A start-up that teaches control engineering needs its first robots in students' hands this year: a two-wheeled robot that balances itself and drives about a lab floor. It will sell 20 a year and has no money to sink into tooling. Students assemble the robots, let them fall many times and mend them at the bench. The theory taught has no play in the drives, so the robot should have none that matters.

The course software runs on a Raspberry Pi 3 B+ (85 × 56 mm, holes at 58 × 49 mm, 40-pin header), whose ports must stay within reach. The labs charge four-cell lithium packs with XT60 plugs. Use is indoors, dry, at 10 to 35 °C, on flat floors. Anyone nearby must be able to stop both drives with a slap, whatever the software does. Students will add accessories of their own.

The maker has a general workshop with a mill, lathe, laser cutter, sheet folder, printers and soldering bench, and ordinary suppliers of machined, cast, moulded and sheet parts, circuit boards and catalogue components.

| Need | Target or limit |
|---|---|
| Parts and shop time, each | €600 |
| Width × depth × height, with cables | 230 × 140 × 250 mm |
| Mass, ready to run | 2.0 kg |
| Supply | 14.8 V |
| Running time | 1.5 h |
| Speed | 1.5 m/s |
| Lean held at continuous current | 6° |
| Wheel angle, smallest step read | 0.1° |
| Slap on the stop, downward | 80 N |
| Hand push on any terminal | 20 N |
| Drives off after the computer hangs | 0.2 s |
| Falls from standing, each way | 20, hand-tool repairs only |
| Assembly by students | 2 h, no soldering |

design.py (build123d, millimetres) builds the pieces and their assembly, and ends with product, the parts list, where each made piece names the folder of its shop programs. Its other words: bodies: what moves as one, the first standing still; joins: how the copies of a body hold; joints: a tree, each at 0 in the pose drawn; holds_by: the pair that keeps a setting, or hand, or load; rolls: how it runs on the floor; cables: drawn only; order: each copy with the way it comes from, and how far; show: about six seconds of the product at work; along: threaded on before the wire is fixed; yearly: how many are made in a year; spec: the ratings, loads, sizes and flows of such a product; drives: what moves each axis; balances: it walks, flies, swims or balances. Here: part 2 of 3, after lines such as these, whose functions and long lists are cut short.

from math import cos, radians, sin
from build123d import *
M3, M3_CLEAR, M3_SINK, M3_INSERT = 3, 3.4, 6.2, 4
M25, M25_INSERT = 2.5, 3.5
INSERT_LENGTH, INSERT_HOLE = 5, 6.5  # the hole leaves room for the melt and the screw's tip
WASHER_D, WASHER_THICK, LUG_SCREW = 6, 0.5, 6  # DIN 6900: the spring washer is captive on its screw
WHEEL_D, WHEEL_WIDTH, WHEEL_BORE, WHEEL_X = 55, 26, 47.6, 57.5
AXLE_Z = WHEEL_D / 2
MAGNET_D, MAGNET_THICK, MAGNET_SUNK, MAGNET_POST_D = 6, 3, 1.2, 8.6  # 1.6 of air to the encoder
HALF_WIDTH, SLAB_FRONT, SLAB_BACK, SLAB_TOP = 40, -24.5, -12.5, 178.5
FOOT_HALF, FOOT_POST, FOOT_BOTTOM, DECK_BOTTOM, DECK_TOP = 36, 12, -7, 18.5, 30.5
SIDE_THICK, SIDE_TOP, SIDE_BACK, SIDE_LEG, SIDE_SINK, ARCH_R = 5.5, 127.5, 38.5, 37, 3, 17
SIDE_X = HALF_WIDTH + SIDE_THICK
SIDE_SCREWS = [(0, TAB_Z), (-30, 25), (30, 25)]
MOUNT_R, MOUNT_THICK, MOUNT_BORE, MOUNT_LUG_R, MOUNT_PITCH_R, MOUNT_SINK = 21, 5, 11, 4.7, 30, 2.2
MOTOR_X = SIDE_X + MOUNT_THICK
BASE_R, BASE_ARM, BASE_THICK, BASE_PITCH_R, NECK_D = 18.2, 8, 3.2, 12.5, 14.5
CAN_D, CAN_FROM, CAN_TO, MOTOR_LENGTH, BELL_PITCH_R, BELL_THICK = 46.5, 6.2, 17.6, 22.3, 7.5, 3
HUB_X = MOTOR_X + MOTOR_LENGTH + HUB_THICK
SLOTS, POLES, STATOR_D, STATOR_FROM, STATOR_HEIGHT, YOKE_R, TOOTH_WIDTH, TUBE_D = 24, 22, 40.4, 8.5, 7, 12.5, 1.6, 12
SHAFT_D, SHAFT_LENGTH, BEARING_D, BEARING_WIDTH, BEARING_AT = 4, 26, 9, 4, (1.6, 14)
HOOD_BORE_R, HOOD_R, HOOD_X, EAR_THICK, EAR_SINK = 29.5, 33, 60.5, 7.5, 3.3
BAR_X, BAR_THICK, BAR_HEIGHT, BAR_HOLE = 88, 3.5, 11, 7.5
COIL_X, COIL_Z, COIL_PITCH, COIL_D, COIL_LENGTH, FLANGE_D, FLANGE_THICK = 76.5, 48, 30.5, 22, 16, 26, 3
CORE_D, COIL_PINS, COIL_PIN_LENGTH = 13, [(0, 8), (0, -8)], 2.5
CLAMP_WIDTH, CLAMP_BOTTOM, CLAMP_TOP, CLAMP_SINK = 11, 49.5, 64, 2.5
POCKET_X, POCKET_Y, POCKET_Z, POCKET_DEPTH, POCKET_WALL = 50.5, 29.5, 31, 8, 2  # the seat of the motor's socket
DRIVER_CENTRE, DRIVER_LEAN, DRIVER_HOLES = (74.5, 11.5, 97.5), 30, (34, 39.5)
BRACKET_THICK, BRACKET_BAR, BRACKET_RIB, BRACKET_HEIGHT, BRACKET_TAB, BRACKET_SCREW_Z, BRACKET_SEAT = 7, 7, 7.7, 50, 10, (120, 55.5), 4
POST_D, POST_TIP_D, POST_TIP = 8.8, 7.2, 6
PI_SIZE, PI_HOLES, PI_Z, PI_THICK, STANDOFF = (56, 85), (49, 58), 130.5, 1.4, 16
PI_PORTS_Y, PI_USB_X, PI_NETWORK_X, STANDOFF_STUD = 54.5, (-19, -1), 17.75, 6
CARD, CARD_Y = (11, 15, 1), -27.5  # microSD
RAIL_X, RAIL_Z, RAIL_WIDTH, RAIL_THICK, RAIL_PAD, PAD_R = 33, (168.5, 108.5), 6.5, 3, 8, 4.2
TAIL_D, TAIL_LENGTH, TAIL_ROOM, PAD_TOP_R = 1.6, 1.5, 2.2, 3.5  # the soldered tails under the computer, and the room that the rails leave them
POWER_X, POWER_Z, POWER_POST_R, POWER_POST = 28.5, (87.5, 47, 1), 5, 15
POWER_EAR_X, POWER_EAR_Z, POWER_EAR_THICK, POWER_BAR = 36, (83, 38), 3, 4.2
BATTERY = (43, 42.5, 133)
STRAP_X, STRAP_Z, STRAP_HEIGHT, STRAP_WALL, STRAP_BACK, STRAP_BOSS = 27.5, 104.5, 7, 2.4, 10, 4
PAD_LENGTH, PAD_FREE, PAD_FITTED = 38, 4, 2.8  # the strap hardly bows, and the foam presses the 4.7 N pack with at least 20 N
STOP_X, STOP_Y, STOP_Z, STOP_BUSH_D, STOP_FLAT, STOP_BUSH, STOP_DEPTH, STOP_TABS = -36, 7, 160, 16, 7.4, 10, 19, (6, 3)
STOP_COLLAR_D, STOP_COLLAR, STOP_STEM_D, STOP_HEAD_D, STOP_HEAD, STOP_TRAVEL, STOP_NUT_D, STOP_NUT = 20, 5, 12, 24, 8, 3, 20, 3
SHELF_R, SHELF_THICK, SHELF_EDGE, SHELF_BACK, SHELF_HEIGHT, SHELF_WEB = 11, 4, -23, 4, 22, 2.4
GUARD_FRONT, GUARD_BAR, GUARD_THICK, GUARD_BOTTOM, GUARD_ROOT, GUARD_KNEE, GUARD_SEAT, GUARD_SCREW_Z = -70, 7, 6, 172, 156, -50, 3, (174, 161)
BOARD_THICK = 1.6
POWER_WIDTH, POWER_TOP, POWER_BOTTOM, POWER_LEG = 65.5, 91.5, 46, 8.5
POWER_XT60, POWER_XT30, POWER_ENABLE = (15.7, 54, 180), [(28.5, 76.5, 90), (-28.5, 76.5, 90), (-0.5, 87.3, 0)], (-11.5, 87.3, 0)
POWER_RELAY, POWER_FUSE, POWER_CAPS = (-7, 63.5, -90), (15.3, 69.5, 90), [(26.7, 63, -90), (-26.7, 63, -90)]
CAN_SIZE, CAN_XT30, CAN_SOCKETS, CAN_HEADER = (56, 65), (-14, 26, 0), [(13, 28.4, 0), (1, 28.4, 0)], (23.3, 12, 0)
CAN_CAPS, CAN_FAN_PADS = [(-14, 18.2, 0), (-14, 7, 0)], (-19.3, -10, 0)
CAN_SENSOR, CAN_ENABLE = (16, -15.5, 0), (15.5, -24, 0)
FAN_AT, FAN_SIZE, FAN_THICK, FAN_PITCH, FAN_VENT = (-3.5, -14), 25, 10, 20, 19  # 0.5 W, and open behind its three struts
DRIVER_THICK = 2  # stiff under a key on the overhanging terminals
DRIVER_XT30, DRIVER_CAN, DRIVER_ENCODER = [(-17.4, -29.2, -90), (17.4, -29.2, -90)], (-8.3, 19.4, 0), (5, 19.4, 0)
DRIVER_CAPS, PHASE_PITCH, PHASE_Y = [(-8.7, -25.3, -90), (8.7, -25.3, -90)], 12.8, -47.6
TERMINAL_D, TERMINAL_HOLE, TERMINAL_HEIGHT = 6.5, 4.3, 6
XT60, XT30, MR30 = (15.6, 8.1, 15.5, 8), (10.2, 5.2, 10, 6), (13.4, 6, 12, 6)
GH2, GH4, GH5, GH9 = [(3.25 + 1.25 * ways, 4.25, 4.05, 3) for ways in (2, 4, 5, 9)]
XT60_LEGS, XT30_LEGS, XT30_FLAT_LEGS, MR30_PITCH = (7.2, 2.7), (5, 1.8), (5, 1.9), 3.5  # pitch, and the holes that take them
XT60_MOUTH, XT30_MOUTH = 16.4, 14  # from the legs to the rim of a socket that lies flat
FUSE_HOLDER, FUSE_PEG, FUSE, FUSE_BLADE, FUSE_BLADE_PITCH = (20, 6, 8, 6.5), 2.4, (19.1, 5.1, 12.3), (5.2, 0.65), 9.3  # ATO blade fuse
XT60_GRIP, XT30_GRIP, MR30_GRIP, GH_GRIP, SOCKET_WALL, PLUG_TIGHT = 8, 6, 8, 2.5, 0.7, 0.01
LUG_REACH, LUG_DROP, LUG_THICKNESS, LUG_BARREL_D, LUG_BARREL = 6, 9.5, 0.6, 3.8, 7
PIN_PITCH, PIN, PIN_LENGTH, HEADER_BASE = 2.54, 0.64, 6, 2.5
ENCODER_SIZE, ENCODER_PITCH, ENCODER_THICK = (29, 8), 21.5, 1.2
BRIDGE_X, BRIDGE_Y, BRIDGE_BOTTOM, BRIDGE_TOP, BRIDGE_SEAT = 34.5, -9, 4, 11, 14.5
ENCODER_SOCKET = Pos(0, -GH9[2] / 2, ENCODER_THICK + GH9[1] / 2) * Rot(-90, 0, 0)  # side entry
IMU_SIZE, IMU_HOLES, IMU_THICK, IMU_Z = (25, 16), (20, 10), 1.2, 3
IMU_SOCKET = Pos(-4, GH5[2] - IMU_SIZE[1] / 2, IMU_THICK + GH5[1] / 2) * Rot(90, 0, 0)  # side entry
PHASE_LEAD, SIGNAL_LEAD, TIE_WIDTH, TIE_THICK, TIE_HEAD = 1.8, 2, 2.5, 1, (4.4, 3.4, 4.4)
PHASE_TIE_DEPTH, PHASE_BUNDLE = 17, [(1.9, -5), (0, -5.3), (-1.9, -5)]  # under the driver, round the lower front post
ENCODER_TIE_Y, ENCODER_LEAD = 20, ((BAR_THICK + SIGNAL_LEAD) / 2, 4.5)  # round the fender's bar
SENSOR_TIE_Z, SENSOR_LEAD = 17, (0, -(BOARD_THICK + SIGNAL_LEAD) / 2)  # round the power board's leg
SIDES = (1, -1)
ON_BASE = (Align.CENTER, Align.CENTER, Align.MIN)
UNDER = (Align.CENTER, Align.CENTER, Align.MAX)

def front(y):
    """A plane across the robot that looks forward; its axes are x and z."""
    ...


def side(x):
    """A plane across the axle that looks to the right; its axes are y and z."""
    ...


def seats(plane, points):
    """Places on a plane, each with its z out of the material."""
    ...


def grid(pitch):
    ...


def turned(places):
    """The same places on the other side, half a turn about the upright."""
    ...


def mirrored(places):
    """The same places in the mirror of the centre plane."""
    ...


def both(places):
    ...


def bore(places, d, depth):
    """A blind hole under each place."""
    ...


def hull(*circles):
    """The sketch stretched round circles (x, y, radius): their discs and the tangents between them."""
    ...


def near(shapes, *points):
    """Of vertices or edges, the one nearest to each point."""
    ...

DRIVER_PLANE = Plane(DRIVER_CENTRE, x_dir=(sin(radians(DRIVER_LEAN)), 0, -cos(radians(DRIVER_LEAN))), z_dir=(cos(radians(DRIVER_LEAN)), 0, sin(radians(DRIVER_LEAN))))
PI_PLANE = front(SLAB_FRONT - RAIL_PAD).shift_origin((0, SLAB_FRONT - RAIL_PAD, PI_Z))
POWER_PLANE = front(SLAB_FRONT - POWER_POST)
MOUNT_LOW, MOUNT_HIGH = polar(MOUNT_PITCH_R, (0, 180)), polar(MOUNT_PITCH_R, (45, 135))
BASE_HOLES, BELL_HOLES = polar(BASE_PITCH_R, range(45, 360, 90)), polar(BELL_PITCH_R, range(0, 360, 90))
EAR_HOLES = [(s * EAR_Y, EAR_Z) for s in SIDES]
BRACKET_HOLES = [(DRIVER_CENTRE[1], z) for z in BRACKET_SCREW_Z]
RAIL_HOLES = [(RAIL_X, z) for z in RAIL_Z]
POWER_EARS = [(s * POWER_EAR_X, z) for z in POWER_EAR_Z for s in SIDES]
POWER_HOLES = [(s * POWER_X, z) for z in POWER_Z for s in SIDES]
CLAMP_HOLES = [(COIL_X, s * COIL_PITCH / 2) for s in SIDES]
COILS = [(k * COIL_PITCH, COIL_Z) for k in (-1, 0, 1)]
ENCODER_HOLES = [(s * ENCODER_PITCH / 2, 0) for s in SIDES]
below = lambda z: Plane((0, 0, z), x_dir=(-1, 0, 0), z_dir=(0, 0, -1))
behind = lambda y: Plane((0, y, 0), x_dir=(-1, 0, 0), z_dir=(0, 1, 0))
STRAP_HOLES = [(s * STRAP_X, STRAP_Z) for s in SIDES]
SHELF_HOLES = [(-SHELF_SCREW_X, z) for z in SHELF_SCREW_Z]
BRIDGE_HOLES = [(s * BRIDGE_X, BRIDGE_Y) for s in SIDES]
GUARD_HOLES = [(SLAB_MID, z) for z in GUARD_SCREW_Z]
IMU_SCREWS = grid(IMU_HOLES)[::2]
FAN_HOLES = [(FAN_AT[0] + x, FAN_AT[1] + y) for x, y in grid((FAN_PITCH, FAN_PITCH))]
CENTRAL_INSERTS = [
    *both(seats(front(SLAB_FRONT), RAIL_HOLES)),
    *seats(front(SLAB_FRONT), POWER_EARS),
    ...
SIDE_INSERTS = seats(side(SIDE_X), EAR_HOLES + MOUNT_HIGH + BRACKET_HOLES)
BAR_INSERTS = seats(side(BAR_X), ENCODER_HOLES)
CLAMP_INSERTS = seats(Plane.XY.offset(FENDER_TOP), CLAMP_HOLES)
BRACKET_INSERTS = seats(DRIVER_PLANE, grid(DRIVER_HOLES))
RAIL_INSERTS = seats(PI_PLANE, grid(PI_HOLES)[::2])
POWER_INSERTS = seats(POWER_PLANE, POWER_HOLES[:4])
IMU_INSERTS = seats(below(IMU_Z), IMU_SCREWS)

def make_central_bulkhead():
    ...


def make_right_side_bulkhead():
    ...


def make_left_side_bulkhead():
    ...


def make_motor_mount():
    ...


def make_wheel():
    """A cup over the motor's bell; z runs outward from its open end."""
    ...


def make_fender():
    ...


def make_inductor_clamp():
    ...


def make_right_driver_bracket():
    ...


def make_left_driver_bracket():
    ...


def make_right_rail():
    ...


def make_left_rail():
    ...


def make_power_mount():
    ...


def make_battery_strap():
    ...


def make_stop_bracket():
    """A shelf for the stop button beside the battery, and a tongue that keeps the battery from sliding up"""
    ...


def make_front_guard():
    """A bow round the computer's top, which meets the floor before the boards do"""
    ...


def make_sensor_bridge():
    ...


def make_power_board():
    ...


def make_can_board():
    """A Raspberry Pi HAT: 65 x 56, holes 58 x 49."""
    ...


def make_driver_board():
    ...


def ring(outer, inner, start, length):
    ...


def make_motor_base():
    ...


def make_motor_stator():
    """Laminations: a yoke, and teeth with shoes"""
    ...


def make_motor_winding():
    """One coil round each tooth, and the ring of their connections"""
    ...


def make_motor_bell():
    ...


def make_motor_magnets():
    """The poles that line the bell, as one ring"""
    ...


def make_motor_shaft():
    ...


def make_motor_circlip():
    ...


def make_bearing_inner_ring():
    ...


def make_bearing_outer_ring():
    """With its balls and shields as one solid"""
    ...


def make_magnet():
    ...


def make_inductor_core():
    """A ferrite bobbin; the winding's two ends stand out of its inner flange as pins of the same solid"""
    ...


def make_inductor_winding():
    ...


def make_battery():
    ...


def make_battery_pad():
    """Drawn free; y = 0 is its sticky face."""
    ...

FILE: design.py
def make_computer():
    """The origin is the middle of its holes, on the underside; only its larger parts are drawn"""
    with BuildPart() as computer:
        with BuildSketch():
            with Locations((0, -CAN_SIZE[1] / 2)):
                RectangleRounded(*PI_SIZE, 3, align=(Align.CENTER, Align.MIN))
            with Locations(*grid(PI_HOLES)):
                Circle(1.375, mode=Mode.SUBTRACT)
        extrude(amount=PI_THICK)
        # Processor, network chip, radio, camera and display sockets, audio jack
        for x, y, size in ((-3.5, -5.5, (14, 14, 2.2)), (-7, 27, (8, 8, 1)), (-14, -21, (12, 10, 1.6)), (16.5, 12.5, (22, 3.5, 5.5)), (0, -28.5, (22, 3.5, 5.5)), (22, 21, (12, 7, 6))):
            with Locations((x, y, PI_THICK)):
                Box(*size, align=ON_BASE)
        # The jack's round mouth, and the micro USB socket
        with Locations(side(PI_SIZE[0] / 2).location * Pos(21, PI_THICK + 3)):
            Cylinder(3, 2.5, align=ON_BASE)
        bore([side(PI_SIZE[0] / 2 + 2.5).location * Pos(21, PI_THICK + 3)], 3.6, 14)
        add(Pos(PI_SIZE[0] / 2 + 1, -21.9, PI_THICK) * Rot(0, 0, -90) * shell((7.5, 5.6, 2.6), [(6.9, 1.9, 1.3)], 4))
        # Tails of the 40-pin header, the USB sockets and the network socket
        for at, pitch, count in (((-PI_HOLES[0] / 2, 0), (PIN_PITCH, PIN_PITCH), (2, 20)), *[((x, 39.5), (2.3, 2.6), (4, 2)) for x in PI_USB_X], ((PI_NETWORK_X, 36.5), (PIN_PITCH, PIN_PITCH), (5, 2))):
            with Locations(at), GridLocations(*pitch, *count):
                Cone(PIN / 2, TAIL_D / 2, TAIL_LENGTH, align=UNDER)
        # Slot for the memory card
        with Locations((0, CARD_Y + 2.5)):
            Box(CARD[0] + 1.4, CARD[1] - 3.5, CARD[2] + 0.4, align=UNDER)
        with Locations((0, CARD_Y)):
            Box(*CARD, align=UNDER, mode=Mode.SUBTRACT)
    return computer.part


def shell(size, mouths, depth):
    """A socket's shell on z = 0, open toward +y, where it ends at y = 0; mouths are (width, height, z)."""
    with BuildPart() as socket:
        Box(*size, align=(Align.CENTER, Align.MAX, Align.MIN))
        fillet(socket.edges().filter_by(Axis.Y), 0.5)
        for width, height, z in mouths:
            with Locations((0, 0, z)):
                Box(width, 2 * depth, height, mode=Mode.SUBTRACT)
    return socket.part


def make_usb_socket():
    (width, length, height), depth, ports = (13.3, 17.3, 15.5), 9, (3.8, 12.2)
    with BuildPart() as usb:
        add(shell((width, length, height), [(12.3, 5.1, z) for z in ports], depth))
        # A tongue in each port, and the lips round the mouth
        with Locations(*[(0, -1, z + 1) for z in ports]):
            Box(11, depth, 1.8, align=(Align.CENTER, Align.MAX, Align.CENTER))
        with Locations(*[(s * width / 2, 0, height / 2) for s in SIDES]):
            Box(1, 0.4, height - 3, align=(Align.CENTER, Align.MAX, Align.CENTER))
        with Locations((0, 0, height)):
            Box(width - 2, 0.4, 0.5, align=(Align.CENTER, Align.MAX, Align.MIN))
        # Two spring tongues are lanced in its top
        with BuildSketch(Plane.XY.offset(height)):
            with Locations(*[(s * 3.2, -3.5) for s in SIDES]):
                Trapezoid(3, 4.5, 83)
            with Locations(*[(s * 3.2, -4) for s in SIDES]):
                Trapezoid(1.8, 3.6, 83, mode=Mode.SUBTRACT)
        extrude(amount=-1, mode=Mode.SUBTRACT)
    return usb.part


def make_network_socket():
    return shell((16, 21.3, 13.5), [(11.8, 7, 8), (6, 3.2, 3.2)], 14)


def make_hdmi_socket():
    return shell((15, 11.5, 6), [(13.9, 4.5, 3)], 7)


def make_memory_card():
    with BuildPart() as card:
        Box(CARD[0] + 2 * PLUG_TIGHT, *CARD[1:], align=UNDER)
    return card.part


def header(columns, rows):
    with BuildPart() as part:
        Box(columns * PIN_PITCH, rows * PIN_PITCH, HEADER_BASE, align=ON_BASE)
        with GridLocations(PIN_PITCH, PIN_PITCH, columns, rows):
            Box(PIN, PIN, HEADER_BASE + PIN_LENGTH, align=ON_BASE)
    return part.part


def header_socket(columns, rows, height):
    with BuildPart() as part:
        Box(columns * PIN_PITCH, rows * PIN_PITCH, height, align=ON_BASE)
        with GridLocations(PIN_PITCH, PIN_PITCH, columns, rows):
            Box(PIN - 2 * PLUG_TIGHT, PIN, PIN_LENGTH + 0.5, align=ON_BASE, mode=Mode.SUBTRACT)
    return part.part


def make_computer_header():
    return header(2, 20)


def make_stacking_socket():
    return header_socket(2, 20, STANDOFF - HEADER_BASE)


def make_pin_header():
    return header(3, 8)


def keyed(size, inset):
    """A socket's outline, less an inset: two corners of one end are cut off, so that its plug goes in one way only."""
    with BuildSketch() as outline:
        Rectangle(size[0] - 2 * inset, size[1] - 2 * inset)
        chamfer(outline.vertices().group_by(Axis.X)[0], (size[1] - 2 * inset) / 4)
    return outline.sketch


def socket(size, legs=None):
    with BuildPart() as part:
        extrude(keyed(size, 0), size[2])
        extrude(Pos(0, 0, size[2]) * keyed(size, SOCKET_WALL), -size[3], mode=Mode.SUBTRACT)
        if legs:
            with GridLocations(legs[0], 0, 2, 1):
                Cylinder(legs[1] / 2 - 0.15, BOARD_THICK + 1, align=UNDER)
    return part.part


def flat_mouth(size, mouth):
    """The rim of a socket that lies flat and opens toward +y, seen from the middle of its legs."""
    return Pos(0, mouth, size[1] / 2) * Rot(-90, 0, 0)


def flat_socket(size, legs, mouth):
    """Its two small fixing tabs are left out"""
    leg = legs[1] / 2 - 0.15
    with BuildPart() as part:
        add(flat_mouth(size, mouth) * Pos(0, 0, -size[2]) * socket(size))
        with Locations((0, 0, size[1] / 2)), GridLocations(legs[0], 0, 2, 1):
            Cylinder(leg, size[1] / 2 + BOARD_THICK + 1, align=UNDER)
            with Locations((0, -leg)):
                Box(2 * leg, mouth - size[2] + 2 * leg, 2 * leg, align=(Align.CENTER, Align.MIN, Align.CENTER))
    return part.part


def plug(size, grip):
    """z = 0 is the rim of its socket."""
    with BuildPart() as part:
        extrude(keyed(size, 0), grip)
        extrude(keyed(size, SOCKET_WALL - PLUG_TIGHT), 0.3 - size[3])
        chamfer(part.faces().sort_by(Axis.Z)[0].edges(), 0.3)
    return part.part


def make_phase_terminal():
    with BuildPart() as terminal:
        add(ring(TERMINAL_D, M3, 0, TERMINAL_HEIGHT))
        Cylinder(TERMINAL_HOLE / 2 - 0.1, DRIVER_THICK, align=UNDER)
    return terminal.part


def make_fuse_holder():
    with BuildPart() as holder:
        Box(*FUSE_HOLDER[:3], align=ON_BASE)
        Cylinder(FUSE_PEG / 2 - 0.1, BOARD_THICK, align=UNDER)
        with Locations((0, 0, FUSE_HOLDER[2])), GridLocations(FUSE_BLADE_PITCH, 0, 2, 1):
            Box(FUSE_BLADE[0], FUSE_BLADE[1] - 2 * PLUG_TIGHT, FUSE_HOLDER[3] + 0.5, align=UNDER, mode=Mode.SUBTRACT)
    return holder.part


def make_fuse():
    """z = 0 is the top of its holder."""
    with BuildPart() as fuse:
        Box(*FUSE, align=ON_BASE)
        fillet(fuse.faces().sort_by(Axis.Z)[-1].edges(), 0.6)
        with GridLocations(FUSE_BLADE_PITCH, 0, 2, 1):
            Box(*FUSE_BLADE, FUSE_HOLDER[3], align=UNDER)
    return fuse.part


def make_ring_lug():
    """Bent down at -y, where its sleeved barrel lies against the board's edge and keeps it from turning."""
    knee = LUG_REACH - LUG_BARREL_D / 2 + LUG_THICKNESS
    with BuildPart() as lug:
        with BuildSketch():
            Circle(3)
            Rectangle(3, knee, align=(Align.CENTER, Align.MAX))
            Circle(1.6, mode=Mode.SUBTRACT)
        extrude(amount=LUG_THICKNESS)
        with Locations((0, -knee)):
            Box(3, LUG_THICKNESS, LUG_DROP - LUG_BARREL + 1, align=(Align.CENTER, Align.MIN, Align.MAX))
        fillet(near(lug.edges(), (0, -knee, LUG_THICKNESS)), LUG_THICKNESS / 2)
        with Locations((0, -LUG_REACH - 0.05, -LUG_DROP)):
            Cylinder(LUG_BARREL_D / 2, LUG_BARREL, align=ON_BASE)
    return lug.part


def stop_bush(play=0):
    """The stop button's threaded bush; its flat takes the twist that releases the button."""
    with BuildSketch() as outline:
        Circle((STOP_BUSH_D + play) / 2)
        with Locations((0, STOP_FLAT + play / 2)):
            Rectangle(STOP_BUSH_D, 2, align=(Align.CENTER, Align.MIN), mode=Mode.SUBTRACT)
    return outline.sketch


def make_stop_switch():
    """z = 0 is the face of its panel."""
    with BuildPart() as switch:
        Cylinder(STOP_COLLAR_D / 2, STOP_COLLAR, align=ON_BASE)
        chamfer(switch.edges().sort_by(Axis.Z)[-1], 1)
        extrude(stop_bush(), -STOP_BUSH)
        Cylinder(STOP_FLAT - 0.4, STOP_DEPTH, align=UNDER)
        with Locations((0, 0, -STOP_DEPTH)), GridLocations(0, STOP_TABS[0], 1, 2):
            Box(2.8, 0.5, STOP_TABS[1], align=UNDER)
        bore([Pos(0, 0, STOP_COLLAR)], STOP_STEM_D + 0.2, STOP_COLLAR + STOP_TRAVEL)
    return switch.part


def make_stop_button():
    with BuildPart() as button:
        with Locations((0, 0, STOP_COLLAR + STOP_TRAVEL)):
            Cylinder(STOP_HEAD_D / 2, STOP_HEAD, align=ON_BASE)
        fillet(button.edges().sort_by(Axis.Z)[-1], STOP_HEAD / 2)
        Cylinder(STOP_STEM_D / 2, STOP_COLLAR + STOP_TRAVEL, align=ON_BASE)
    return button.part


def make_fan():
    with BuildPart() as fan:
        with BuildSketch():
            RectangleRounded(FAN_SIZE, FAN_SIZE, 2)
            Circle(FAN_SIZE / 2 - 0.8, mode=Mode.SUBTRACT)
            with Locations(*grid((FAN_PITCH, FAN_PITCH))):
                Circle(1.15, mode=Mode.SUBTRACT)
        extrude(amount=FAN_THICK)
        with Locations((0, 0, FAN_THICK)):
            Cylinder(7, FAN_THICK - 1, align=UNDER)
            with PolarLocations(9.5, 3, start_angle=60):
                Box(6, 1.4, 1.2, align=UNDER)
        with Locations((0, 0, FAN_THICK / 2 - 0.5)):
            with PolarLocations(8.8, 7):
                Box(4, 6, 0.6, rotation=(40, 0, 0))
    return fan.part


def make_encoder():
    """z = 0 is its underside, with the sensor chip below; the socket above opens toward +y."""
    with BuildPart() as encoder:
        with BuildSketch():
            SlotOverall(*ENCODER_SIZE)
            with Locations(*ENCODER_HOLES):
                Circle(1.6, mode=Mode.SUBTRACT)
        extrude(amount=ENCODER_THICK)
        Box(5, 4.4, 1.1, align=UNDER)
        add(ENCODER_SOCKET * socket(GH9))
    return encoder.part


def make_inertial_sensor():
    with BuildPart() as sensor:
        with BuildSketch():
            RectangleRounded(*IMU_SIZE, 2)
            with Locations(*IMU_SCREWS):
                Circle(1.35, mode=Mode.SUBTRACT)
        extrude(amount=IMU_THICK)
        with Locations((0, 0, IMU_THICK), (-6, 3, IMU_THICK)):
            Box(3, 3, 1, align=ON_BASE)
        add(IMU_SOCKET * socket(GH5))
    return sensor.part


def make_standoff():
    with BuildPart() as standoff:
        with BuildSketch():
            RegularPolygon(2.25, 6, major_radius=False)
        extrude(amount=STANDOFF)
        Cylinder(M25 / 2, STANDOFF_STUD, align=UNDER)
        bore([Pos(0, 0, STANDOFF)], M25, STANDOFF_STUD)
    return standoff.part


def cap_screw(d, length):
    """ISO 4762."""
    head, key = {M3: (5.5, 2.5), M25: (4.5, 2)}[d]
    with BuildPart() as screw:
        Cylinder(head / 2, d, align=ON_BASE)
        Cylinder(d / 2, length, align=UNDER)
        rims = screw.edges().filter_by(GeomType.CIRCLE).sort_by(Axis.Z)
        chamfer([rims[0], rims[-1]], d / 10)
        with BuildSketch(Plane.XY.offset(d)):
            RegularPolygon(key / 2, 6, major_radius=False)
        extrude(amount=-0.55 * d, mode=Mode.SUBTRACT)
    return screw.part


def make_lug_screw():
    """z = 0 is the underside of its washer."""
    with BuildPart() as screw:
        Cylinder(WASHER_D / 2, WASHER_THICK, align=ON_BASE)
        with Locations((0, 0, WASHER_THICK)):
            add(cap_screw(M3, LUG_SCREW))
    return screw.part


def make_fan_screw():
    with BuildPart() as screw:
        Cylinder(2.8, 2.2, align=ON_BASE)
        fillet(screw.edges().sort_by(Axis.Z)[-1], 1)
        Cylinder(1.45, 9.5, align=UNDER)
        with Locations((0, 0, 2.2)):
            with PolarLocations(0, 2, angular_range=180):
                Box(3, 0.7, 1.3, align=UNDER, mode=Mode.SUBTRACT)
    return screw.part


def cable_tie(head_at, *circles):
    """A band drawn tight round circles (x, y, radius), with its head at a place on the outside."""
    with BuildPart() as tie:
        extrude(hull(*[(x, y, r + TIE_THICK) for x, y, r in circles]), TIE_WIDTH / 2, both=True)
        with Locations(head_at):
            Box(*TIE_HEAD, align=(Align.CENTER, Align.MIN, Align.CENTER))
        extrude(hull(*circles), TIE_HEAD[2], both=True, mode=Mode.SUBTRACT)
    return tie.part


def make_phase_tie():
    rib = [(1.8 - BRACKET_RIB, s * (BRACKET_BAR / 2 - 1.8), 1.8) for s in SIDES]
    return cable_tie(Pos(-BRACKET_RIB) * Rot(0, 0, 90), (0, 0, POST_D / 2), *rib, *[(x, y, PHASE_LEAD / 2) for x, y in PHASE_BUNDLE[::-1]])


def make_encoder_tie():
    a, b, c, d = [(x, y, 0.05) for x, y in grid((BAR_THICK, BAR_HEIGHT))]
    return cable_tie(Pos(BAR_THICK / 2 + 0.3, -3) * Rot(0, 0, -90), a, b, d, c, (*ENCODER_LEAD, SIGNAL_LEAD / 2))


def make_sensor_tie():
    a, b, c, d = [(x, y, 0.05) for x, y in grid((POWER_LEG, BOARD_THICK))]
    return cable_tie(Pos(0, BOARD_THICK / 2), a, b, d, (*SENSOR_LEAD, SIGNAL_LEAD / 2), c)


# Where everything stands: the right side first, then the left
HEADING = -90
AXLE = Pos(0, 0, AXLE_Z) * Rot(0, 0, HEADING)
pair = lambda places: [*places, *turned(places)]
raised = lambda places, height: [place * Pos(0, 0, height) for place in places]
upon = lambda boards, spots: [board * Pos(x, y, DRIVER_THICK if boards is DRIVERS else BOARD_THICK) * Rot(0, 0, turn) for board in boards for x, y, turn in spots]
flipped = lambda places: [place * Rot(180, 0, 0) for place in places]

PODS = pair([Pos()])
MOTORS = pair([side(MOTOR_X).location])
WHEELS = pair([side(WHEEL_X).location])
BEARINGS = [motor * Pos(0, 0, z) for motor in MOTORS for z in BEARING_AT]
MAGNETS, ENCODERS = raised(WHEELS, WHEEL_WIDTH - MAGNET_SUNK), pair([side(BAR_X).location])
MR30_SOCKETS = [Pos(s * POCKET_X, -POCKET_Y, POCKET_Z) * Rot(0, 0, 90) for s in SIDES]
MR30_PLUGS = raised(MR30_SOCKETS, MR30[2])
INDUCTORS = pair(seats(side(COIL_X), COILS))
DRIVERS = [DRIVER_PLANE.location, mirrored([DRIVER_PLANE.location])[0] * Rot(0, 0, 180)]
TERMINALS = upon(DRIVERS, [(k * PHASE_PITCH, PHASE_Y, 0) for k in (-1, 0, 1)])
LUGS = raised(TERMINALS, TERMINAL_HEIGHT)
COMPUTER, POWER_BOARD, IMU = PI_PLANE.location, POWER_PLANE.location, below(IMU_Z).location
PI_TOP = COMPUTER * Pos(0, 0, PI_THICK)
CAN_BOARD = PI_TOP * Pos(0, 0, STANDOFF)
GPIO = PI_TOP * Pos(-PI_HOLES[0] / 2, 0)
PIN_HEADER, FAN = upon([CAN_BOARD], [CAN_HEADER, (*FAN_AT, 0)])
STOP_AT = Pos(STOP_X, STOP_Y, STOP_Z)
BATTERY_AT = Pos(0, SLAB_BACK + BATTERY[1] / 2, DECK_TOP)
XT60_SOCKET, FUSE_AT = upon([POWER_BOARD], [POWER_XT60, POWER_FUSE])
XT60_PLUG = XT60_SOCKET * flat_mouth(XT60, XT60_MOUTH)
XT30_FLAT, GH5_SOCKET, GH2_SOCKET = upon([CAN_BOARD], [CAN_XT30, CAN_SENSOR, CAN_ENABLE])
XT30_SOCKETS = upon([POWER_BOARD], POWER_XT30) + upon(DRIVERS, DRIVER_XT30)
XT30_PLUGS = [*raised(XT30_SOCKETS[:3], XT30[2]), XT30_FLAT * flat_mouth(XT30, XT30_MOUTH), *raised(XT30_SOCKETS[3::3], XT30[2])]  # each driver's lower socket is a spare outlet
GH2_PLUG, GH5_PLUGS = GH2_SOCKET * Pos(0, 0, GH2[2]), raised([GH5_SOCKET, IMU * IMU_SOCKET], GH5[2])
GH4_SOCKETS = upon([POWER_BOARD], [POWER_ENABLE]) + upon([CAN_BOARD], CAN_SOCKETS) + upon(DRIVERS, [DRIVER_CAN])
GH4_PLUGS = raised(GH4_SOCKETS, GH4[2])
GH9_SOCKETS = upon(DRIVERS, [DRIVER_ENCODER])
GH9_PLUGS = raised(GH9_SOCKETS + [encoder * ENCODER_SOCKET for encoder in ENCODERS], GH9[2])
PHASE_TIES = [DRIVERS[h] * Pos(s * DRIVER_HOLES[0] / 2, -DRIVER_HOLES[1] / 2, -PHASE_TIE_DEPTH) * Rot(0, 180 * h, 0) for h, s in enumerate(SIDES)]
ENCODER_TIES = [Pos(s * (BAR_X - BAR_THICK / 2), ENCODER_TIE_Y) * Rot(0, 0, 180 * h) * Rot(90, 0, 0) for h, s in enumerate(SIDES)]
SENSOR_TIE = Pos(POWER_X, SLAB_FRONT - POWER_POST - BOARD_THICK / 2, SENSOR_TIE_Z)

# Fasteners by their job: the piece, and its places
FASTENERS = {
    "central inserts": ("Insert M3", CENTRAL_INSERTS),
    "side inserts": ("Insert M3", both(SIDE_INSERTS)),
    "fender inserts": ("Insert M3", pair(BAR_INSERTS + CLAMP_INSERTS)),
    "bracket inserts": ("Insert M3", both(BRACKET_INSERTS)),
    "power inserts": ("Insert M3", POWER_INSERTS),
    "rail inserts": ("Insert M2.5", both(RAIL_INSERTS)),
    "bridge inserts": ("Insert M2.5", IMU_INSERTS),
    "side screws": ("Screw M3x8", both(seats(side(SIDE_X - SIDE_SINK), SIDE_SCREWS))),
    "motor screws": ("Screw M3x8", pair(flipped(seats(side(SIDE_X), BASE_HOLES)))),
    "upper mount screws": ("Screw M3x8", pair(seats(side(MOTOR_X - MOUNT_SINK), MOUNT_HIGH))),
    "lower mount screws": ("Screw M3x14", pair(seats(side(MOTOR_X - MOUNT_SINK), MOUNT_LOW))),
    "wheel screws": ("Screw M3x5", pair(seats(side(HUB_X), BELL_HOLES))),
    "encoder screws": ("Screw M3x5", raised(pair(BAR_INSERTS), ENCODER_THICK)),
    "clamp screws": ("Screw M3x20", pair(seats(Plane.XY.offset(CLAMP_TOP - CLAMP_SINK), CLAMP_HOLES))),
    "ear screws": ("Screw M3x8", pair(seats(side(SIDE_X + EAR_THICK - EAR_SINK), EAR_HOLES))),
    "bracket screws": ("Screw M3x8", both(seats(side(SIDE_X + BRACKET_SEAT), BRACKET_HOLES))),
    "driver screws": ("Screw M3x5", raised(both(BRACKET_INSERTS), DRIVER_THICK)),
    "lug screws": ("Lug screw", raised(LUGS, LUG_THICKNESS)),
    "rail screws": ("Screw M3x8", both(seats(front(SLAB_FRONT - RAIL_THICK), RAIL_HOLES))),
    "standoffs": ("Standoff", seats(Plane(PI_TOP), grid(PI_HOLES))),
    "fan screws": ("Fan screw", flipped(seats(Plane(CAN_BOARD), FAN_HOLES))),
    "CAN board screws": ("Screw M2.5x5", raised(seats(Plane(CAN_BOARD), grid(PI_HOLES)), BOARD_THICK)),
    "power mount screws": ("Screw M3x8", seats(front(SLAB_FRONT - POWER_EAR_THICK), POWER_EARS)),
    "power board screws": ("Screw M3x5", raised(seats(POWER_PLANE, POWER_HOLES), BOARD_THICK)),
    "guard screws": ("Screw M3x8", both(seats(side(HALF_WIDTH + GUARD_SEAT), GUARD_HOLES))),
    "strap screws": ("Screw M3x8", seats(behind(SLAB_BACK + STRAP_BOSS), STRAP_HOLES)),
    "shelf screws": ("Screw M3x8", seats(behind(SLAB_BACK + SHELF_BACK), SHELF_HOLES)),
    "sensor screws": ("Screw M2.5x5", raised(IMU_INSERTS, IMU_THICK)),
    "bridge screws": ("Screw M3x8", seats(below(BRIDGE_SEAT), BRIDGE_HOLES)),
}


def places_of(piece):
    return [place for name, places in FASTENERS.values() if name == piece for place in places]


def copies(places, shape):
    return [AXLE * place * shape for place in places]


if __name__ == "__main__":
    assembly = Compound(children=[
        AXLE * make_central_bulkhead(),  # Central bulkhead-1
        AXLE * make_right_side_bulkhead(),  # Right side bulkhead-1
        AXLE * make_left_side_bulkhead(),  # Left side bulkhead-1
        *copies(PODS, make_motor_mount()),  # Motor mount
        *copies(WHEELS, make_wheel()),  # Wheel
        *copies(PODS, make_fender()),  # Fender
        *copies(PODS, make_inductor_clamp()),  # Inductor clamp
        AXLE * make_right_driver_bracket(),  # Right driver bracket-1
        AXLE * make_left_driver_bracket(),  # Left driver bracket-1
        AXLE * make_right_rail(),  # Right computer rail-1
        AXLE * make_left_rail(),  # Left computer rail-1
        AXLE * make_power_mount(),  # Power board mount-1
        AXLE * make_battery_strap(),  # Battery strap-1
        AXLE * make_stop_bracket(),  # Stop bracket-1
        AXLE * make_sensor_bridge(),  # Sensor bridge-1
        AXLE * make_front_guard(),  # Front guard-1
        AXLE * POWER_BOARD * make_power_board(),  # Power board-1
        AXLE * CAN_BOARD * make_can_board(),  # CAN board-1
        *copies(DRIVERS, make_driver_board()),  # Driver board
        *copies(MOTORS, make_motor_base()),  # Motor base
        *copies(MOTORS, make_motor_stator()),  # Motor stator
        *copies(MOTORS, make_motor_winding()),  # Motor winding
        *copies(MOTORS, make_motor_bell()),  # Motor bell
        *copies(MOTORS, make_motor_magnets()),  # Motor magnets
        *copies(MOTORS, make_motor_shaft()),  # Motor shaft
        *copies(MOTORS, make_motor_circlip()),  # Motor circlip
        *copies(BEARINGS, make_bearing_inner_ring()),  # Motor bearing inner ring
        *copies(BEARINGS, make_bearing_outer_ring()),  # Motor bearing outer ring
        *copies(MAGNETS, make_magnet()),  # Encoder magnet
        *copies(ENCODERS, make_encoder()),  # Encoder
        *copies(INDUCTORS, make_inductor_core()),  # Inductor core
        *copies(INDUCTORS, make_inductor_winding()),  # Inductor winding
        AXLE * BATTERY_AT * make_battery(),  # Battery-1
        AXLE * Pos(0, SLAB_BACK + BATTERY[1] + PAD_FITTED, STRAP_Z) * make_battery_pad(),  # Battery pad-1
        AXLE * COMPUTER * make_computer(),  # Computer-1
        *copies([PI_TOP * Pos(x, PI_PORTS_Y) for x in PI_USB_X], make_usb_socket()),  # USB socket
        AXLE * PI_TOP * Pos(PI_NETWORK_X, PI_PORTS_Y) * make_network_socket(),  # Network socket-1
        AXLE * PI_TOP * Pos(PI_SIZE[0] / 2 + 1, -0.5) * Rot(0, 0, -90) * make_hdmi_socket(),  # HDMI socket-1
        AXLE * COMPUTER * Pos(0, CARD_Y) * make_memory_card(),  # Memory card-1
        AXLE * GPIO * make_computer_header(),  # Computer header-1
        AXLE * GPIO * Pos(0, 0, HEADER_BASE) * make_stacking_socket(),  # Stacking socket-1
        AXLE * PIN_HEADER * make_pin_header(),  # Pin header-1
        AXLE * STOP_AT * make_stop_switch(),  # Stop switch-1
        AXLE * STOP_AT * make_stop_button(),  # Stop button-1
        AXLE * STOP_AT * ring(STOP_NUT_D, STOP_BUSH_D, -SHELF_THICK - STOP_NUT, STOP_NUT),  # Stop nut-1
        AXLE * FAN * make_fan(),  # Fan-1
        AXLE * IMU * make_inertial_sensor(),  # Inertial sensor-1
        AXLE * XT60_SOCKET * flat_socket(XT60, XT60_LEGS, XT60_MOUTH),  # XT60 socket-1
        AXLE * XT60_PLUG * plug(XT60, XT60_GRIP),  # XT60 plug-1
        AXLE * FUSE_AT * make_fuse_holder(),  # Fuse holder-1
        AXLE * FUSE_AT * Pos(0, 0, FUSE_HOLDER[2]) * make_fuse(),  # Fuse-1
        *copies(XT30_SOCKETS, socket(XT30, XT30_LEGS)),  # XT30 socket
        AXLE * XT30_FLAT * flat_socket(XT30, XT30_FLAT_LEGS, XT30_MOUTH),  # Flat XT30 socket-1
        *copies(XT30_PLUGS, plug(XT30, XT30_GRIP)),  # XT30 plug
        *copies(MR30_SOCKETS, socket(MR30)),  # MR30 socket
        *copies(MR30_PLUGS, plug(MR30, MR30_GRIP)),  # MR30 plug
        AXLE * GH2_SOCKET * socket(GH2),  # Two-way socket-1
        AXLE * GH2_PLUG * plug(GH2, GH_GRIP),  # Two-way plug-1
        AXLE * GH5_SOCKET * socket(GH5),  # Five-way socket-1
        *copies(GH5_PLUGS, plug(GH5, GH_GRIP)),  # Five-way plug
        *copies(GH4_SOCKETS, socket(GH4)),  # Four-way socket
        *copies(GH4_PLUGS, plug(GH4, GH_GRIP)),  # Four-way plug
        *copies(GH9_SOCKETS, socket(GH9)),  # Nine-way socket
        *copies(GH9_PLUGS, plug(GH9, GH_GRIP)),  # Nine-way plug
        *copies(TERMINALS, make_phase_terminal()),  # Phase terminal
        *copies(LUGS, make_ring_lug()),  # Ring lug
        *copies(places_of("Standoff"), make_standoff()),  # Standoff
        *copies(places_of("Insert M3"), ring(M3_INSERT, M3, -INSERT_LENGTH, INSERT_LENGTH)),  # Insert M3
        *copies(places_of("Insert M2.5"), ring(M25_INSERT, M25, -INSERT_LENGTH, INSERT_LENGTH)),  # Insert M2.5
        *copies(places_of("Screw M3x5"), cap_screw(M3, 5)),  # Screw M3x5
        *copies(places_of("Screw M3x8"), cap_screw(M3, 8)),  # Screw M3x8
        *copies(places_of("Screw M3x14"), cap_screw(M3, 14)),  # Screw M3x14
        *copies(places_of("Screw M3x20"), cap_screw(M3, 20)),  # Screw M3x20
        *copies(places_of("Screw M2.5x5"), cap_screw(M25, 5)),  # Screw M2.5x5
        *copies(places_of("Fan screw"), make_fan_screw()),  # Fan screw
        *copies(places_of("Lug screw"), make_lug_screw()),  # Lug screw
        *copies(PHASE_TIES, make_phase_tie()),  # Phase tie
        *copies(ENCODER_TIES, make_encoder_tie()),  # Encoder tie
        AXLE * SENSOR_TIE * make_sensor_tie(),  # Sensor tie-1
    ])


def named(piece, *numbers):
    return [f"{piece}-{n}" for n in numbers]


def fitted(job, hand=None):
    """The copies of one job, each with its place; hand 0 is the right side's half, 1 the left's."""
    piece, places = FASTENERS[job]
    jobs = list(FASTENERS)
    before = sum(len(FASTENERS[j][1]) for j in jobs[:jobs.index(job)] if FASTENERS[j][0] == piece)
    found = [(f"{piece}-{before + k + 1}", place) for k, place in enumerate(places)]
    return found if hand is None else found[hand * len(found) // 2:(hand + 1) * len(found) // 2]


def out_of(place):
    return [round(v, 4) for v in Plane(place).z_dir]


def heading(way):
    """A direction of the frame, as the assembly stands."""
    return [round(v, 4) + 0 for v in Vector(way).normalized().rotate(Axis.Z, HEADING)]


def standing(point):
    """A point of the frame, as the assembly stands."""
    return [round(v, 2) + 0 for v in (AXLE * Pos(point)).position]


def put(names, way, travel=30):
    return {"put": names if isinstance(names, list) else [names], "from": heading(way if isinstance(way, list) else out_of(way)), "travel": travel}


def drive_in(job, hand=None):
    """One step for each way that a job's fasteners come from."""
    ways = {}
    for name, place in fitted(job, hand):
        ways.setdefault(tuple(out_of(place)), []).append(name)
    return [put(names, list(way), 25) for way, names in ways.items()]


def group(name, first, *steps):
    return {"group": name, "steps": [{"put": first if isinstance(first, list) else [first]}, *steps]}


UP, DOWN, AHEAD, ASTERN = [0, 0, 1], [0, 0, -1], [0, -1, 0], [0, 1, 0]
HANDS = ("Right", "Left")
rotor = lambda h: [*(f"{p}-{h + 1}" for p in ("Motor bell", "Motor magnets", "Motor shaft", "Motor circlip")), *named("Motor bearing inner ring", 2 * h + 1, 2 * h + 2)]
stator = lambda h: [*(f"{p}-{h + 1}" for p in ("Motor base", "Motor stator", "Motor winding")), *named("Motor bearing outer ring", 2 * h + 1, 2 * h + 2)]

SOLDERED = {
    "Computer-1": ["USB socket-1", "USB socket-2", "Network socket-1", "HDMI socket-1", "Computer header-1"],
    "Power board-1": ["XT60 socket-1", "Fuse holder-1", *named("XT30 socket", 1, 2, 3), "Four-way socket-1"],
    "CAN board-1": ["Flat XT30 socket-1", *named("Four-way socket", 2, 3), "Two-way socket-1", "Five-way socket-1", "Pin header-1"],
    **{f"Driver board-{h + 1}": [*named("XT30 socket", 4 + 2 * h, 5 + 2 * h), f"Four-way socket-{4 + h}", f"Nine-way socket-{h + 1}", *named("Phase terminal", *range(3 * h + 1, 3 * h + 4))] for h in (0, 1)},
}
PLUGGED = [
    ("XT60 plug-1", "XT60 socket-1"),
    ("Fuse-1", "Fuse holder-1"),
    ("Memory card-1", "Computer-1"),
    *zip(named("XT30 plug", *range(1, 7)), [*named("XT30 socket", 1, 2, 3), "Flat XT30 socket-1", *named("XT30 socket", 4, 7)]),
    *zip(named("MR30 plug", 1, 2), named("MR30 socket", 1, 2)),
    *zip(named("Four-way plug", *range(1, 6)), named("Four-way socket", *range(1, 6))),
    *zip(named("Nine-way plug", 1, 2, 3, 4), named("Nine-way socket", 1, 2) + named("Encoder", 1, 2)),
    *zip(named("Five-way plug", 1, 2), ["Five-way socket-1", "Inertial sensor-1"]),
    ("Two-way plug-1", "Two-way socket-1"),
]
TIED = [*zip(named("Phase tie", 1, 2), [f"{hand} driver bracket-1" for hand in HANDS]), *zip(named("Encoder tie", 1, 2), named("Fender", 1, 2)), ("Sensor tie-1", "Power board-1")]
MELTED_IN = [
    ("central inserts", None, "Central bulkhead-1"), ("power inserts", None, "Power board mount-1"), ("bridge inserts", None, "Sensor bridge-1"),
    *[entry for h, hand in enumerate(HANDS) for entry in (
        ("side inserts", h, f"{hand} side bulkhead-1"), ("fender inserts", h, f"Fender-{h + 1}"),
        ("bracket inserts", h, f"{hand} driver bracket-1"), ("rail inserts", h, f"{hand} computer rail-1"))],
]


def actuator_steps(h):
    """One side, from its bulkhead outward."""
    hand, n, out, inward = HANDS[h], h + 1, [SIDES[h], 0, 0], [-SIDES[h], 0, 0]
    driver, three = f"Driver board-{n}", range(3 * h + 1, 3 * h + 4)
    return [
        group(f"{hand} side", f"{hand} side bulkhead-1", *drive_in("side inserts", h)),
        put(f"@{hand} side", out), *drive_in("side screws", h),
        group(f"{hand} drive", f"Motor mount-{n}", put(stator(h) + rotor(h), out), *drive_in("motor screws", h)),
        put(f"@{hand} drive", out), *drive_in("upper mount screws", h), *drive_in("lower mount screws", h),
        put(f"Wheel-{n}", out), *drive_in("wheel screws", h), put(f"Encoder magnet-{n}", out),
        group(f"{hand} bracket", f"{hand} driver bracket-1", *drive_in("bracket inserts", h)),
        put(f"@{hand} bracket", out), *drive_in("bracket screws", h),
        # The inductors come as a harness, soldered and sleeved at the bench, with the MR30 socket at one end and the lugs at the other
        group(f"{hand} fender", f"Fender-{n}", *drive_in("fender inserts", h), *[put([f"Inductor core-{k}", f"Inductor winding-{k}"], UP) for k in three], put(f"MR30 socket-{n}", UP),
              put(f"Inductor clamp-{n}", UP), *drive_in("clamp screws", h), put(f"Encoder-{n}", out), *drive_in("encoder screws", h)),
        put(f"@{hand} fender", out, 60), *drive_in("ear screws", h), put(f"MR30 plug-{n}", UP, 20),
        group(f"{hand} driver", driver, put(SOLDERED[driver], DRIVERS[h])),
        put(f"@{hand} driver", DRIVERS[h]), *drive_in("driver screws", h),
        *[put(f"{piece}-{k}", DRIVERS[h]) for k in three for piece in ("Ring lug", "Lug screw")],
        put([f"XT30 plug-{n + 4}", f"Four-way plug-{n + 3}", f"Nine-way plug-{n}"], DRIVERS[h]), put(f"Nine-way plug-{n + 2}", UP),
        group(f"{hand} rail", f"{hand} computer rail-1", *drive_in("rail inserts", h)),
        put(f"@{hand} rail", AHEAD), *drive_in("rail screws", h),
    ]


ORDER = [
    {"put": ["Central bulkhead-1"]}, *drive_in("central inserts"),
    *actuator_steps(0), *actuator_steps(1),
    put(["Computer-1", "Memory card-1", *SOLDERED["Computer-1"]], AHEAD), *drive_in("standoffs"),
    group("CAN", "CAN board-1", put(SOLDERED["CAN board-1"], AHEAD), put("Stacking socket-1", ASTERN), put("Fan-1", AHEAD), *drive_in("fan screws")),
    put("@CAN", AHEAD), *drive_in("CAN board screws"),
    group("power mount", "Power board mount-1", *drive_in("power inserts")),
    put("@power mount", AHEAD, 40), *drive_in("power mount screws"),
    group("power", "Power board-1", put(SOLDERED["Power board-1"], AHEAD)),
    put("@power", AHEAD), *drive_in("power board screws"),
    put("Front guard-1", AHEAD, 60), *drive_in("guard screws"),
    put("Stop bracket-1", ASTERN), *drive_in("shelf screws"), put(["Stop switch-1", "Stop button-1"], UP), put("Stop nut-1", DOWN, 18),
    group("strap", "Battery strap-1", put("Battery pad-1", AHEAD, 60)),
    put("Battery-1", ASTERN, 80), put("@strap", ASTERN, 60), *drive_in("strap screws"),
    group("sensor", "Sensor bridge-1", *drive_in("bridge inserts"), put("Inertial sensor-1", DOWN), *drive_in("sensor screws"), put("Five-way plug-2", AHEAD)),
    put("@sensor", DOWN, 50), *drive_in("bridge screws"),
    put([*named("XT30 plug", 1, 2, 3), *named("Four-way plug", 1, 2, 3), "Two-way plug-1", "Five-way plug-1"], AHEAD), put("XT30 plug-4", UP),
    *[{"put": [tie], "in_place": "tied"} for tie, _ in TIED],
    put("Fuse-1", AHEAD), put("XT60 plug-1", DOWN, 15),
]


INSULATION = {"black": "black rubber", "red": "#c8201e plastic", "yellow": "#e8c81e plastic"}


def cable(d, colour, *stops):
    """Each stop is a point, or a point and the way that the cable runs there."""
    aimed = lambda stop: isinstance(stop, tuple) and len(stop) == 2
    points = [Vector(s[0] if aimed(s) else s) for s in stops]
    ways = [Vector(s[1]) if aimed(s) else (points[k + 1] - points[k]).normalized() + (points[k] - points[k - 1]).normalized() for k, s in enumerate(stops)]
    return {"d": d, "finish": INSULATION[colour], "through": [["body", standing(p), heading(w)] for p, w in zip(points, ways)]}


def leaving(place, toward=None, radius=0):
    """The stops of a cable that leaves a place along its z, and bends a quarter turn toward a side."""
    start, out = place.position, Plane(place).z_dir
    if not toward:
        return [(start, out)]
    aside = (Vector(toward) - out * out.dot(Vector(toward))).normalized()
    return [(start, out), (start + (out + aside) * radius, aside)]


def entering(place, coming_from=None, radius=0):
    return [(point, -way) for point, way in leaving(place, coming_from, radius)[::-1]]


def supply_pair(start, end, start_side, end_side, *between):
    """Red and black, 18 AWG, from one XT30 plug to another."""
    return [cable(2, colour, *leaving(start * Pos(s * XT30_LEGS[0] / 2, 0, XT30_GRIP), start_side, 7), *[Vector(p) + Vector(apart) * s for p, apart in between],
                  *entering(end * Pos(s * XT30_LEGS[0] / 2, 0, XT30_GRIP), end_side, 7)) for colour, s in (("red", 1), ("black", -1))]


def through(tie, spot, way):
    """The two stops of a lead that runs through a tie."""
    middle, way = (tie * Pos(spot)).position, Vector(way)
    return [(middle + way * k * TIE_WIDTH / 2, way) for k in (-1, 1)]


def actuator_cables(h):
    s, normal = SIDES[h], Plane(DRIVERS[h]).z_dir
    at = lambda x, y, z: (s * x, y, z)
    mouth = lambda plug, x=0: plug * Pos(x, 0, GH_GRIP)
    cables = [
        *supply_pair(XT30_PLUGS[h], XT30_PLUGS[4 + h], at(1, 0, 0), at(-0.3, 0, 1), (at(47, -58, 96), at(-1.3, 0, 0.5)), (at(53, -43, 126), at(-1.3, 0.4, -0.6)), (at(65, -24, 137), at(0.2, -1, -1.3))),
        cable(2.4, "black", *leaving(mouth(GH4_PLUGS[1 + h]), at(1, 0, 0.6), 8), at(36, -58, 167), at(46, -25, 150), at(70, 5, 130 - 8 * h), *entering(mouth(GH4_PLUGS[3 + h]), AHEAD, 8)),
        cable(SIGNAL_LEAD, "black", *leaving(mouth(GH9_PLUGS[h]), ASTERN, 6.5), at(90, 47, 84), at(83, 45, 62), at(83, 45, 36), at(87.5, 37, 13), at(89.3, 29, 6),
              *through(ENCODER_TIES[h], ENCODER_LEAD, AHEAD), at(90.5, 9.5, 7.2), *entering(mouth(GH9_PLUGS[2 + h], -5.5 * s), ASTERN, 6.2)),
    ]
    # Each phase runs from its lug through the tie to an inductor, on to the MR30 socket, and from its plug along the mount, clear of the bell, to the winding
    lugs = sorted(LUGS[3 * h:3 * h + 3], key=lambda lug: lug.position.Z)
    comings = ([at(77.5, -27, 80), at(78, -18, 78.5)], [at(72, -27, 89.5), at(76.5, -18.5, 82)], [at(66, -27.5, 100.5), at(73, -19.5, 86)])
    goings = ([at(59, -17.5, 65), at(57, -25, 59)], [at(55, -14.5, 63), (at(55.5, -7, 56), ASTERN)], [at(53.5, -14.5, 66), at(52, -10, 56), at(54.5, 0, 51), at(56, 12, 52), (at(56, 23.5, 56), ASTERN)])
    links = ([(at(57, -33, 24.5), at(1, 0, 0)), (at(63, -31.5, 31), UP)], [(at(55, -25.5, 25), at(1, 0.9, 0)), at(59, -14, 33.5)], [(at(53, -20.5, 25.2), at(0.3, 1, 0)), at(55.5, -4, 36), at(57, 20, 37.5)])
    pin_x, lead_x = COIL_X - COIL_LENGTH / 2 - FLANGE_THICK - COIL_PIN_LENGTH, MOTOR_X + PHASE_LEAD
    for k, colour, lug, coming, spot, going, link, (y, z) in zip((-1, 0, 1), ("yellow", "black", "red"), lugs, comings, PHASE_BUNDLE, goings, links, COILS):
        pole_y, bend = k * MR30_PITCH - POCKET_Y, 8.5 - 2.5 * k
        plug_top = POCKET_Z + MR30[2] + MR30_GRIP
        cables += [
            cable(PHASE_LEAD, colour, *leaving(lug * Pos(0, -LUG_REACH, -LUG_DROP) * Rot(180, 0, 0), ASTERN, 6.5), *coming,
                  *through(PHASE_TIES[h], spot, -normal), *going, (at(pin_x, y, z + COIL_PINS[0][1]), at(1, 0, 0))),
            cable(PHASE_LEAD, colour, (at(POCKET_X, pole_y, POCKET_Z), DOWN), *link, (at(pin_x, y, z + COIL_PINS[1][1]), at(1, 0.7, 0.2) if k >= 0 else UP)),
            cable(PHASE_LEAD, colour, (at(POCKET_X, pole_y, plug_top), UP), (at(POCKET_X - 1, pole_y + bend, plug_top + bend), ASTERN), (at(POCKET_X - 2, pole_y + 2 * bend, plug_top), DOWN),
                  at(POCKET_X - 1, -3 * k - 4, 32), (at(lead_x, -3 * k, 20), DOWN), (at(MOTOR_X + STATOR_FROM - 1.6, -3 * k, YOKE_R), at(1, 0, -0.5))),
        ]
    return cables


# Rails
#   14.8 V from the battery, 15 A: XT60 lead (14 AWG) to the power board, through the 15 A fuse
#   14.8 V behind a 2 A fuse, 1.3 A at most: XT30 pair to the CAN board, whose converter gives 5 V 3 A to the computer (40-pin header) and the fan (its two leads),
#     and 3.3 V 0.6 A to the CAN chips and the inertial sensor; under 13.3 V a filtered supervisor stops it, which saves the pack from deep discharge
#   14.8 V behind the relay and a soft-start transistor, 7.5 A a side: XT30 pair to each driver, whose converter gives 3.3 V to its controller and its encoder;
#     the relay closes without load, and the transistor then fills the rail's 6000 uF with 0.55 A in 0.2 s
#   14.8 V behind a 250 mA fuse and the stop button, 90 mA: the relay's coil and the enable signal
# Loads and inputs
#   each motor: its driver's bridge, 5 A for good and 15 A for a second, by three 18 AWG leads, each through one inductor and the MR30 plug (15 A, 30 A peak)
#   each encoder: its driver's SPI, by the nine-way lead
#   each driver: its own bus of the CAN board, by a twisted pair in mesh
#   inertial sensor: the computer's I2C, by the five-way lead from the CAN board
#   relay and transistor: on while the computer pulses its enable output, through a 0.1 s watchdog, an optocoupler and one pair of the power board's four-way plug
#   stop button: the other pair of that plug; it opens both relay and transistor, and so cuts both drives whatever the computer does
# Each signal lead is several wires in a mesh sleeve, drawn as one cord, and the pack's balance lead is left out
CABLES = [
    *[cable(3.4, colour, ((-7 - 2.5 * s, SLAB_BACK, 37), AHEAD), ((-7 - 2.5 * s, -25 - 0.5 * s, 28.5 + s), (0.1, -0.6, -1)), ((4 - 3 * s, -37.5, 16 + 2.4 * s), (1, -0.75, 0)),
            *entering(XT60_PLUG * Pos(s * XT60_LEGS[0] / 2, 0, XT60_GRIP))) for colour, s in (("red", 1), ("black", -1))],
    *[cable(2, colour, *leaving(XT30_PLUGS[2] * Pos(s * XT30_LEGS[0] / 2, 0, XT30_GRIP), (-1, 0, 0.8), 7), (-25 + 1.1 * s, -60, 103 + 1.1 * s), (-30 + 0.3 * s, -57 - 1.2 * s, 116), (-31 - s, -55 - s, 128), ((-31 - 1.1 * s, -53.7, 176), UP),
            *entering(XT30_PLUGS[3] * Pos(s * XT30_LEGS[0] / 2, 0, XT30_GRIP), (-1, 0, 0), 8.5 + 1.8 * s)) for colour, s in (("red", 1), ("black", -1))],
    *actuator_cables(0),
    *actuator_cables(1),
    cable(SIGNAL_LEAD, "black", *leaving(GH5_PLUGS[0] * Pos(0, 0, GH_GRIP), (1, 0, -0.6), 6), (34, -58, 102), (36, -46, 84), (35, -44, 50), *through(SENSOR_TIE, SENSOR_LEAD, DOWN), ((21.5, -42, 8), (-1, 0.2, 0)), (11, -36.5, 7), (6, -25, 6),
          *entering(GH5_PLUGS[1] * Pos(0, 0, GH_GRIP))),
    cable(1.8, "black", *leaving(GH2_PLUG * Pos(0, 0, GH_GRIP), (-1, 0, -0.4), 5.5), (-2, -58, 99), *entering(GH4_PLUGS[0] * Pos(-1.25, 0, GH_GRIP), (0.4, 0, 1), 5.5)),
    *[cable(0.8, colour, *leaving(STOP_AT * Pos(0, s * STOP_TABS[0] / 2, -STOP_DEPTH - STOP_TABS[1]) * Rot(180, 0, 0), (-0.7, -1, 0), 5.5 + s / 2), (-42.5 - s / 2, -16, 130), (-41.5 - s / 2, -32, 116), (-34, -45, 97 - s / 2),
            *entering(GH4_PLUGS[0] * Pos(1.25 + s * 0.6, 0, GH_GRIP), (-1, 0, -0.6), 4.5 + s / 2)) for colour, s in (("red", 1), ("black", -1))],
    *[cable(0.8, colour, ((FAN * Pos(-FAN_SIZE / 2, CAN_FAN_PADS[1] - FAN_AT[1] + s * PIN_PITCH / 2, 3.3)).position, (-1, 0, 0)),
            *entering(upon([CAN_BOARD], [CAN_FAN_PADS])[0] * Pos(0, s * PIN_PITCH / 2))) for colour, s in (("red", 1), ("black", -1))],
]

GREY, ORANGE = "#7d8480 plastic", "#f0501e plastic"
MOTOR = "brushless outrunner motor 4822, 690 rpm/V, 14.8 V 20 A, 22 poles, on two 684ZZ ball bearings"
INDUCTOR = "power inductor 68 uH 8 A, saturating at 18 A, 26 mOhm, ferrite bobbin 26 x 22"
STOP = "emergency stop switch, 16 mm, push to latch and twist to release, one opening contact 30 V 1 A"
PI = "Raspberry Pi 3 B+ computer with memory card, 5 V 5 W"
printed = lambda folder, finish: {"folder": folder, "material": "PETG", "finish": finish}
board = lambda folder: {"folder": folder, "material": "FR4", "finish": "#17772f plastic"}
bought = lambda name, finish, material, grams, **more: {"bought": name, "finish": finish, "material": material, "grams": grams, **more}
tapped = lambda d, pitch, points, start, end: [{"male": False, "d": d, "pitch": pitch, "from": [x, y, start], "to": [x, y, end]} for x, y in points]

product = {
    "name": "Bot, a printed self-balancing robot",
    "yearly": 20,
    "pieces": {
        "Central bulkhead": printed("central_bulkhead", GREY),
        "Right side bulkhead": printed("right_side_bulkhead", GREY),
        "Left side bulkhead": printed("left_side_bulkhead", GREY),
        "Motor mount": printed("motor_mount", ORANGE),
        "Wheel": printed("wheel", ORANGE),
        "Fender": printed("fender", GREY),
        "Inductor clamp": printed("inductor_clamp", GREY),
        "Right driver bracket": printed("right_driver_bracket", ORANGE),
        "Left driver bracket": printed("left_driver_bracket", ORANGE),
        "Right computer rail": printed("right_rail", ORANGE),
        "Left computer rail": printed("left_rail", ORANGE),
        "Power board mount": printed("power_mount", ORANGE),
        "Battery strap": printed("battery_strap", ORANGE),
        "Stop bracket": printed("stop_bracket", ORANGE),
        "Sensor bridge": printed("sensor_bridge", ORANGE),
        "Front guard": printed("front_guard", ORANGE),
        "Power board": board("power_board"),
        "CAN board": board("can_board"),
        "Driver board": board("driver_board"),
        "Motor base": bought(MOTOR, "dark grey paint", "aluminium", 10, threads=tapped(M3, 0.5, BASE_HOLES, 0, BASE_THICK)),
        "Motor stator": bought(MOTOR, "blackened steel", "steel", 30),
        "Motor winding": bought(MOTOR, "copper", "copper", 20),
        "Motor bell": bought(MOTOR, "dark grey paint", "aluminium", 18, threads=tapped(M3, 0.5, BELL_HOLES, MOTOR_LENGTH, MOTOR_LENGTH - BELL_THICK)),
        "Motor magnets": bought(MOTOR, "nickel", "neodymium", 12),
        "Motor shaft": bought(MOTOR, "steel", "steel", 2.5),
        "Motor circlip": bought(MOTOR, "blackened steel", "steel", 0.06),
        "Motor bearing inner ring": bought(MOTOR, "steel", "steel", 0.3),
        "Motor bearing outer ring": bought(MOTOR, "steel", "steel", 0.7),
        "Encoder magnet": {"bought": "MAGNET 6x3"},  # magnetised across its diameter
        "Encoder": bought("magnetic angle sensor board AS5047P, 14 bit SPI, 3.3 V 15 mA", "#22307a plastic", "FR4", 1.2),
        "Inductor core": bought(INDUCTOR, "#1f62a8 paint", "ferrite", 24),
        "Inductor winding": bought(INDUCTOR, "copper", "copper", 16),
        "Battery": bought("lithium polymer battery pack 4S 14.8 V 5000 mAh with leads and XT60 plug", "#303236 plastic", "lithium polymer", 480),
        "Battery pad": bought("self-adhesive EPDM foam tape 7 x 4, firm", "black rubber", "foam", 0.2),
        "Computer": bought(PI, "#17772f plastic", "FR4", 25),
        "USB socket": bought(PI, "nickel", "steel", 5),
        "Network socket": bought(PI, "nickel", "steel", 6),
        "HDMI socket": bought(PI, "nickel", "steel", 1.5),
        "Memory card": bought(PI, "black plastic", "plastic", 0.5),
        "Computer header": bought(PI, "black plastic", "plastic", 3),
        "Stacking socket": bought("pin socket 2 x 20, pitch 2.54, 13.5 high", "black plastic", "plastic", 4),
        "Pin header": bought("pin header 3 x 8, pitch 2.54", "black plastic", "plastic", 1.5),
        "Stop switch": bought(STOP, "#e8c81e plastic", "PA6", 7, threads=[{"male": True, "d": STOP_BUSH_D, "pitch": 1, "from": [0, 0, 0], "to": [0, 0, -STOP_BUSH]}]),
        "Stop button": bought(STOP, "#c8201e plastic", "PA6", 3),
        "Stop nut": bought("ring nut M16 x 1 for a panel switch", "black plastic", "PA6", 0.4, threads=tapped(STOP_BUSH_D, 1, [(0, 0)], -SHELF_THICK, -SHELF_THICK - STOP_NUT)),
        "Fan": bought("fan 25 x 25 x 10, 5 V 0.5 W", "#b9bcbf plastic", "plastic", 6),
        "Inertial sensor": bought("ten-axis inertial sensor board MPU-9250 and BMP280, I2C, 3.3 V 5 mA", "#1fb5b0 plastic", "FR4", 1.5),
        "XT60 socket": bought("XT60PW right-angle board connector, 30 A", "#e8c81e plastic", "PA6", 3.5),
        "XT60 plug": bought("XT60 cable plug, 30 A", "#e8c81e plastic", "PA6", 3.5),
        "Fuse holder": bought("board holder for an ATO blade fuse, 30 A", "#4a4d50 plastic", "PA6", 3),
        "Fuse": bought("ATO blade fuse 15 A 32 V", "#2a62c8 plastic", "PA6", 1.4),
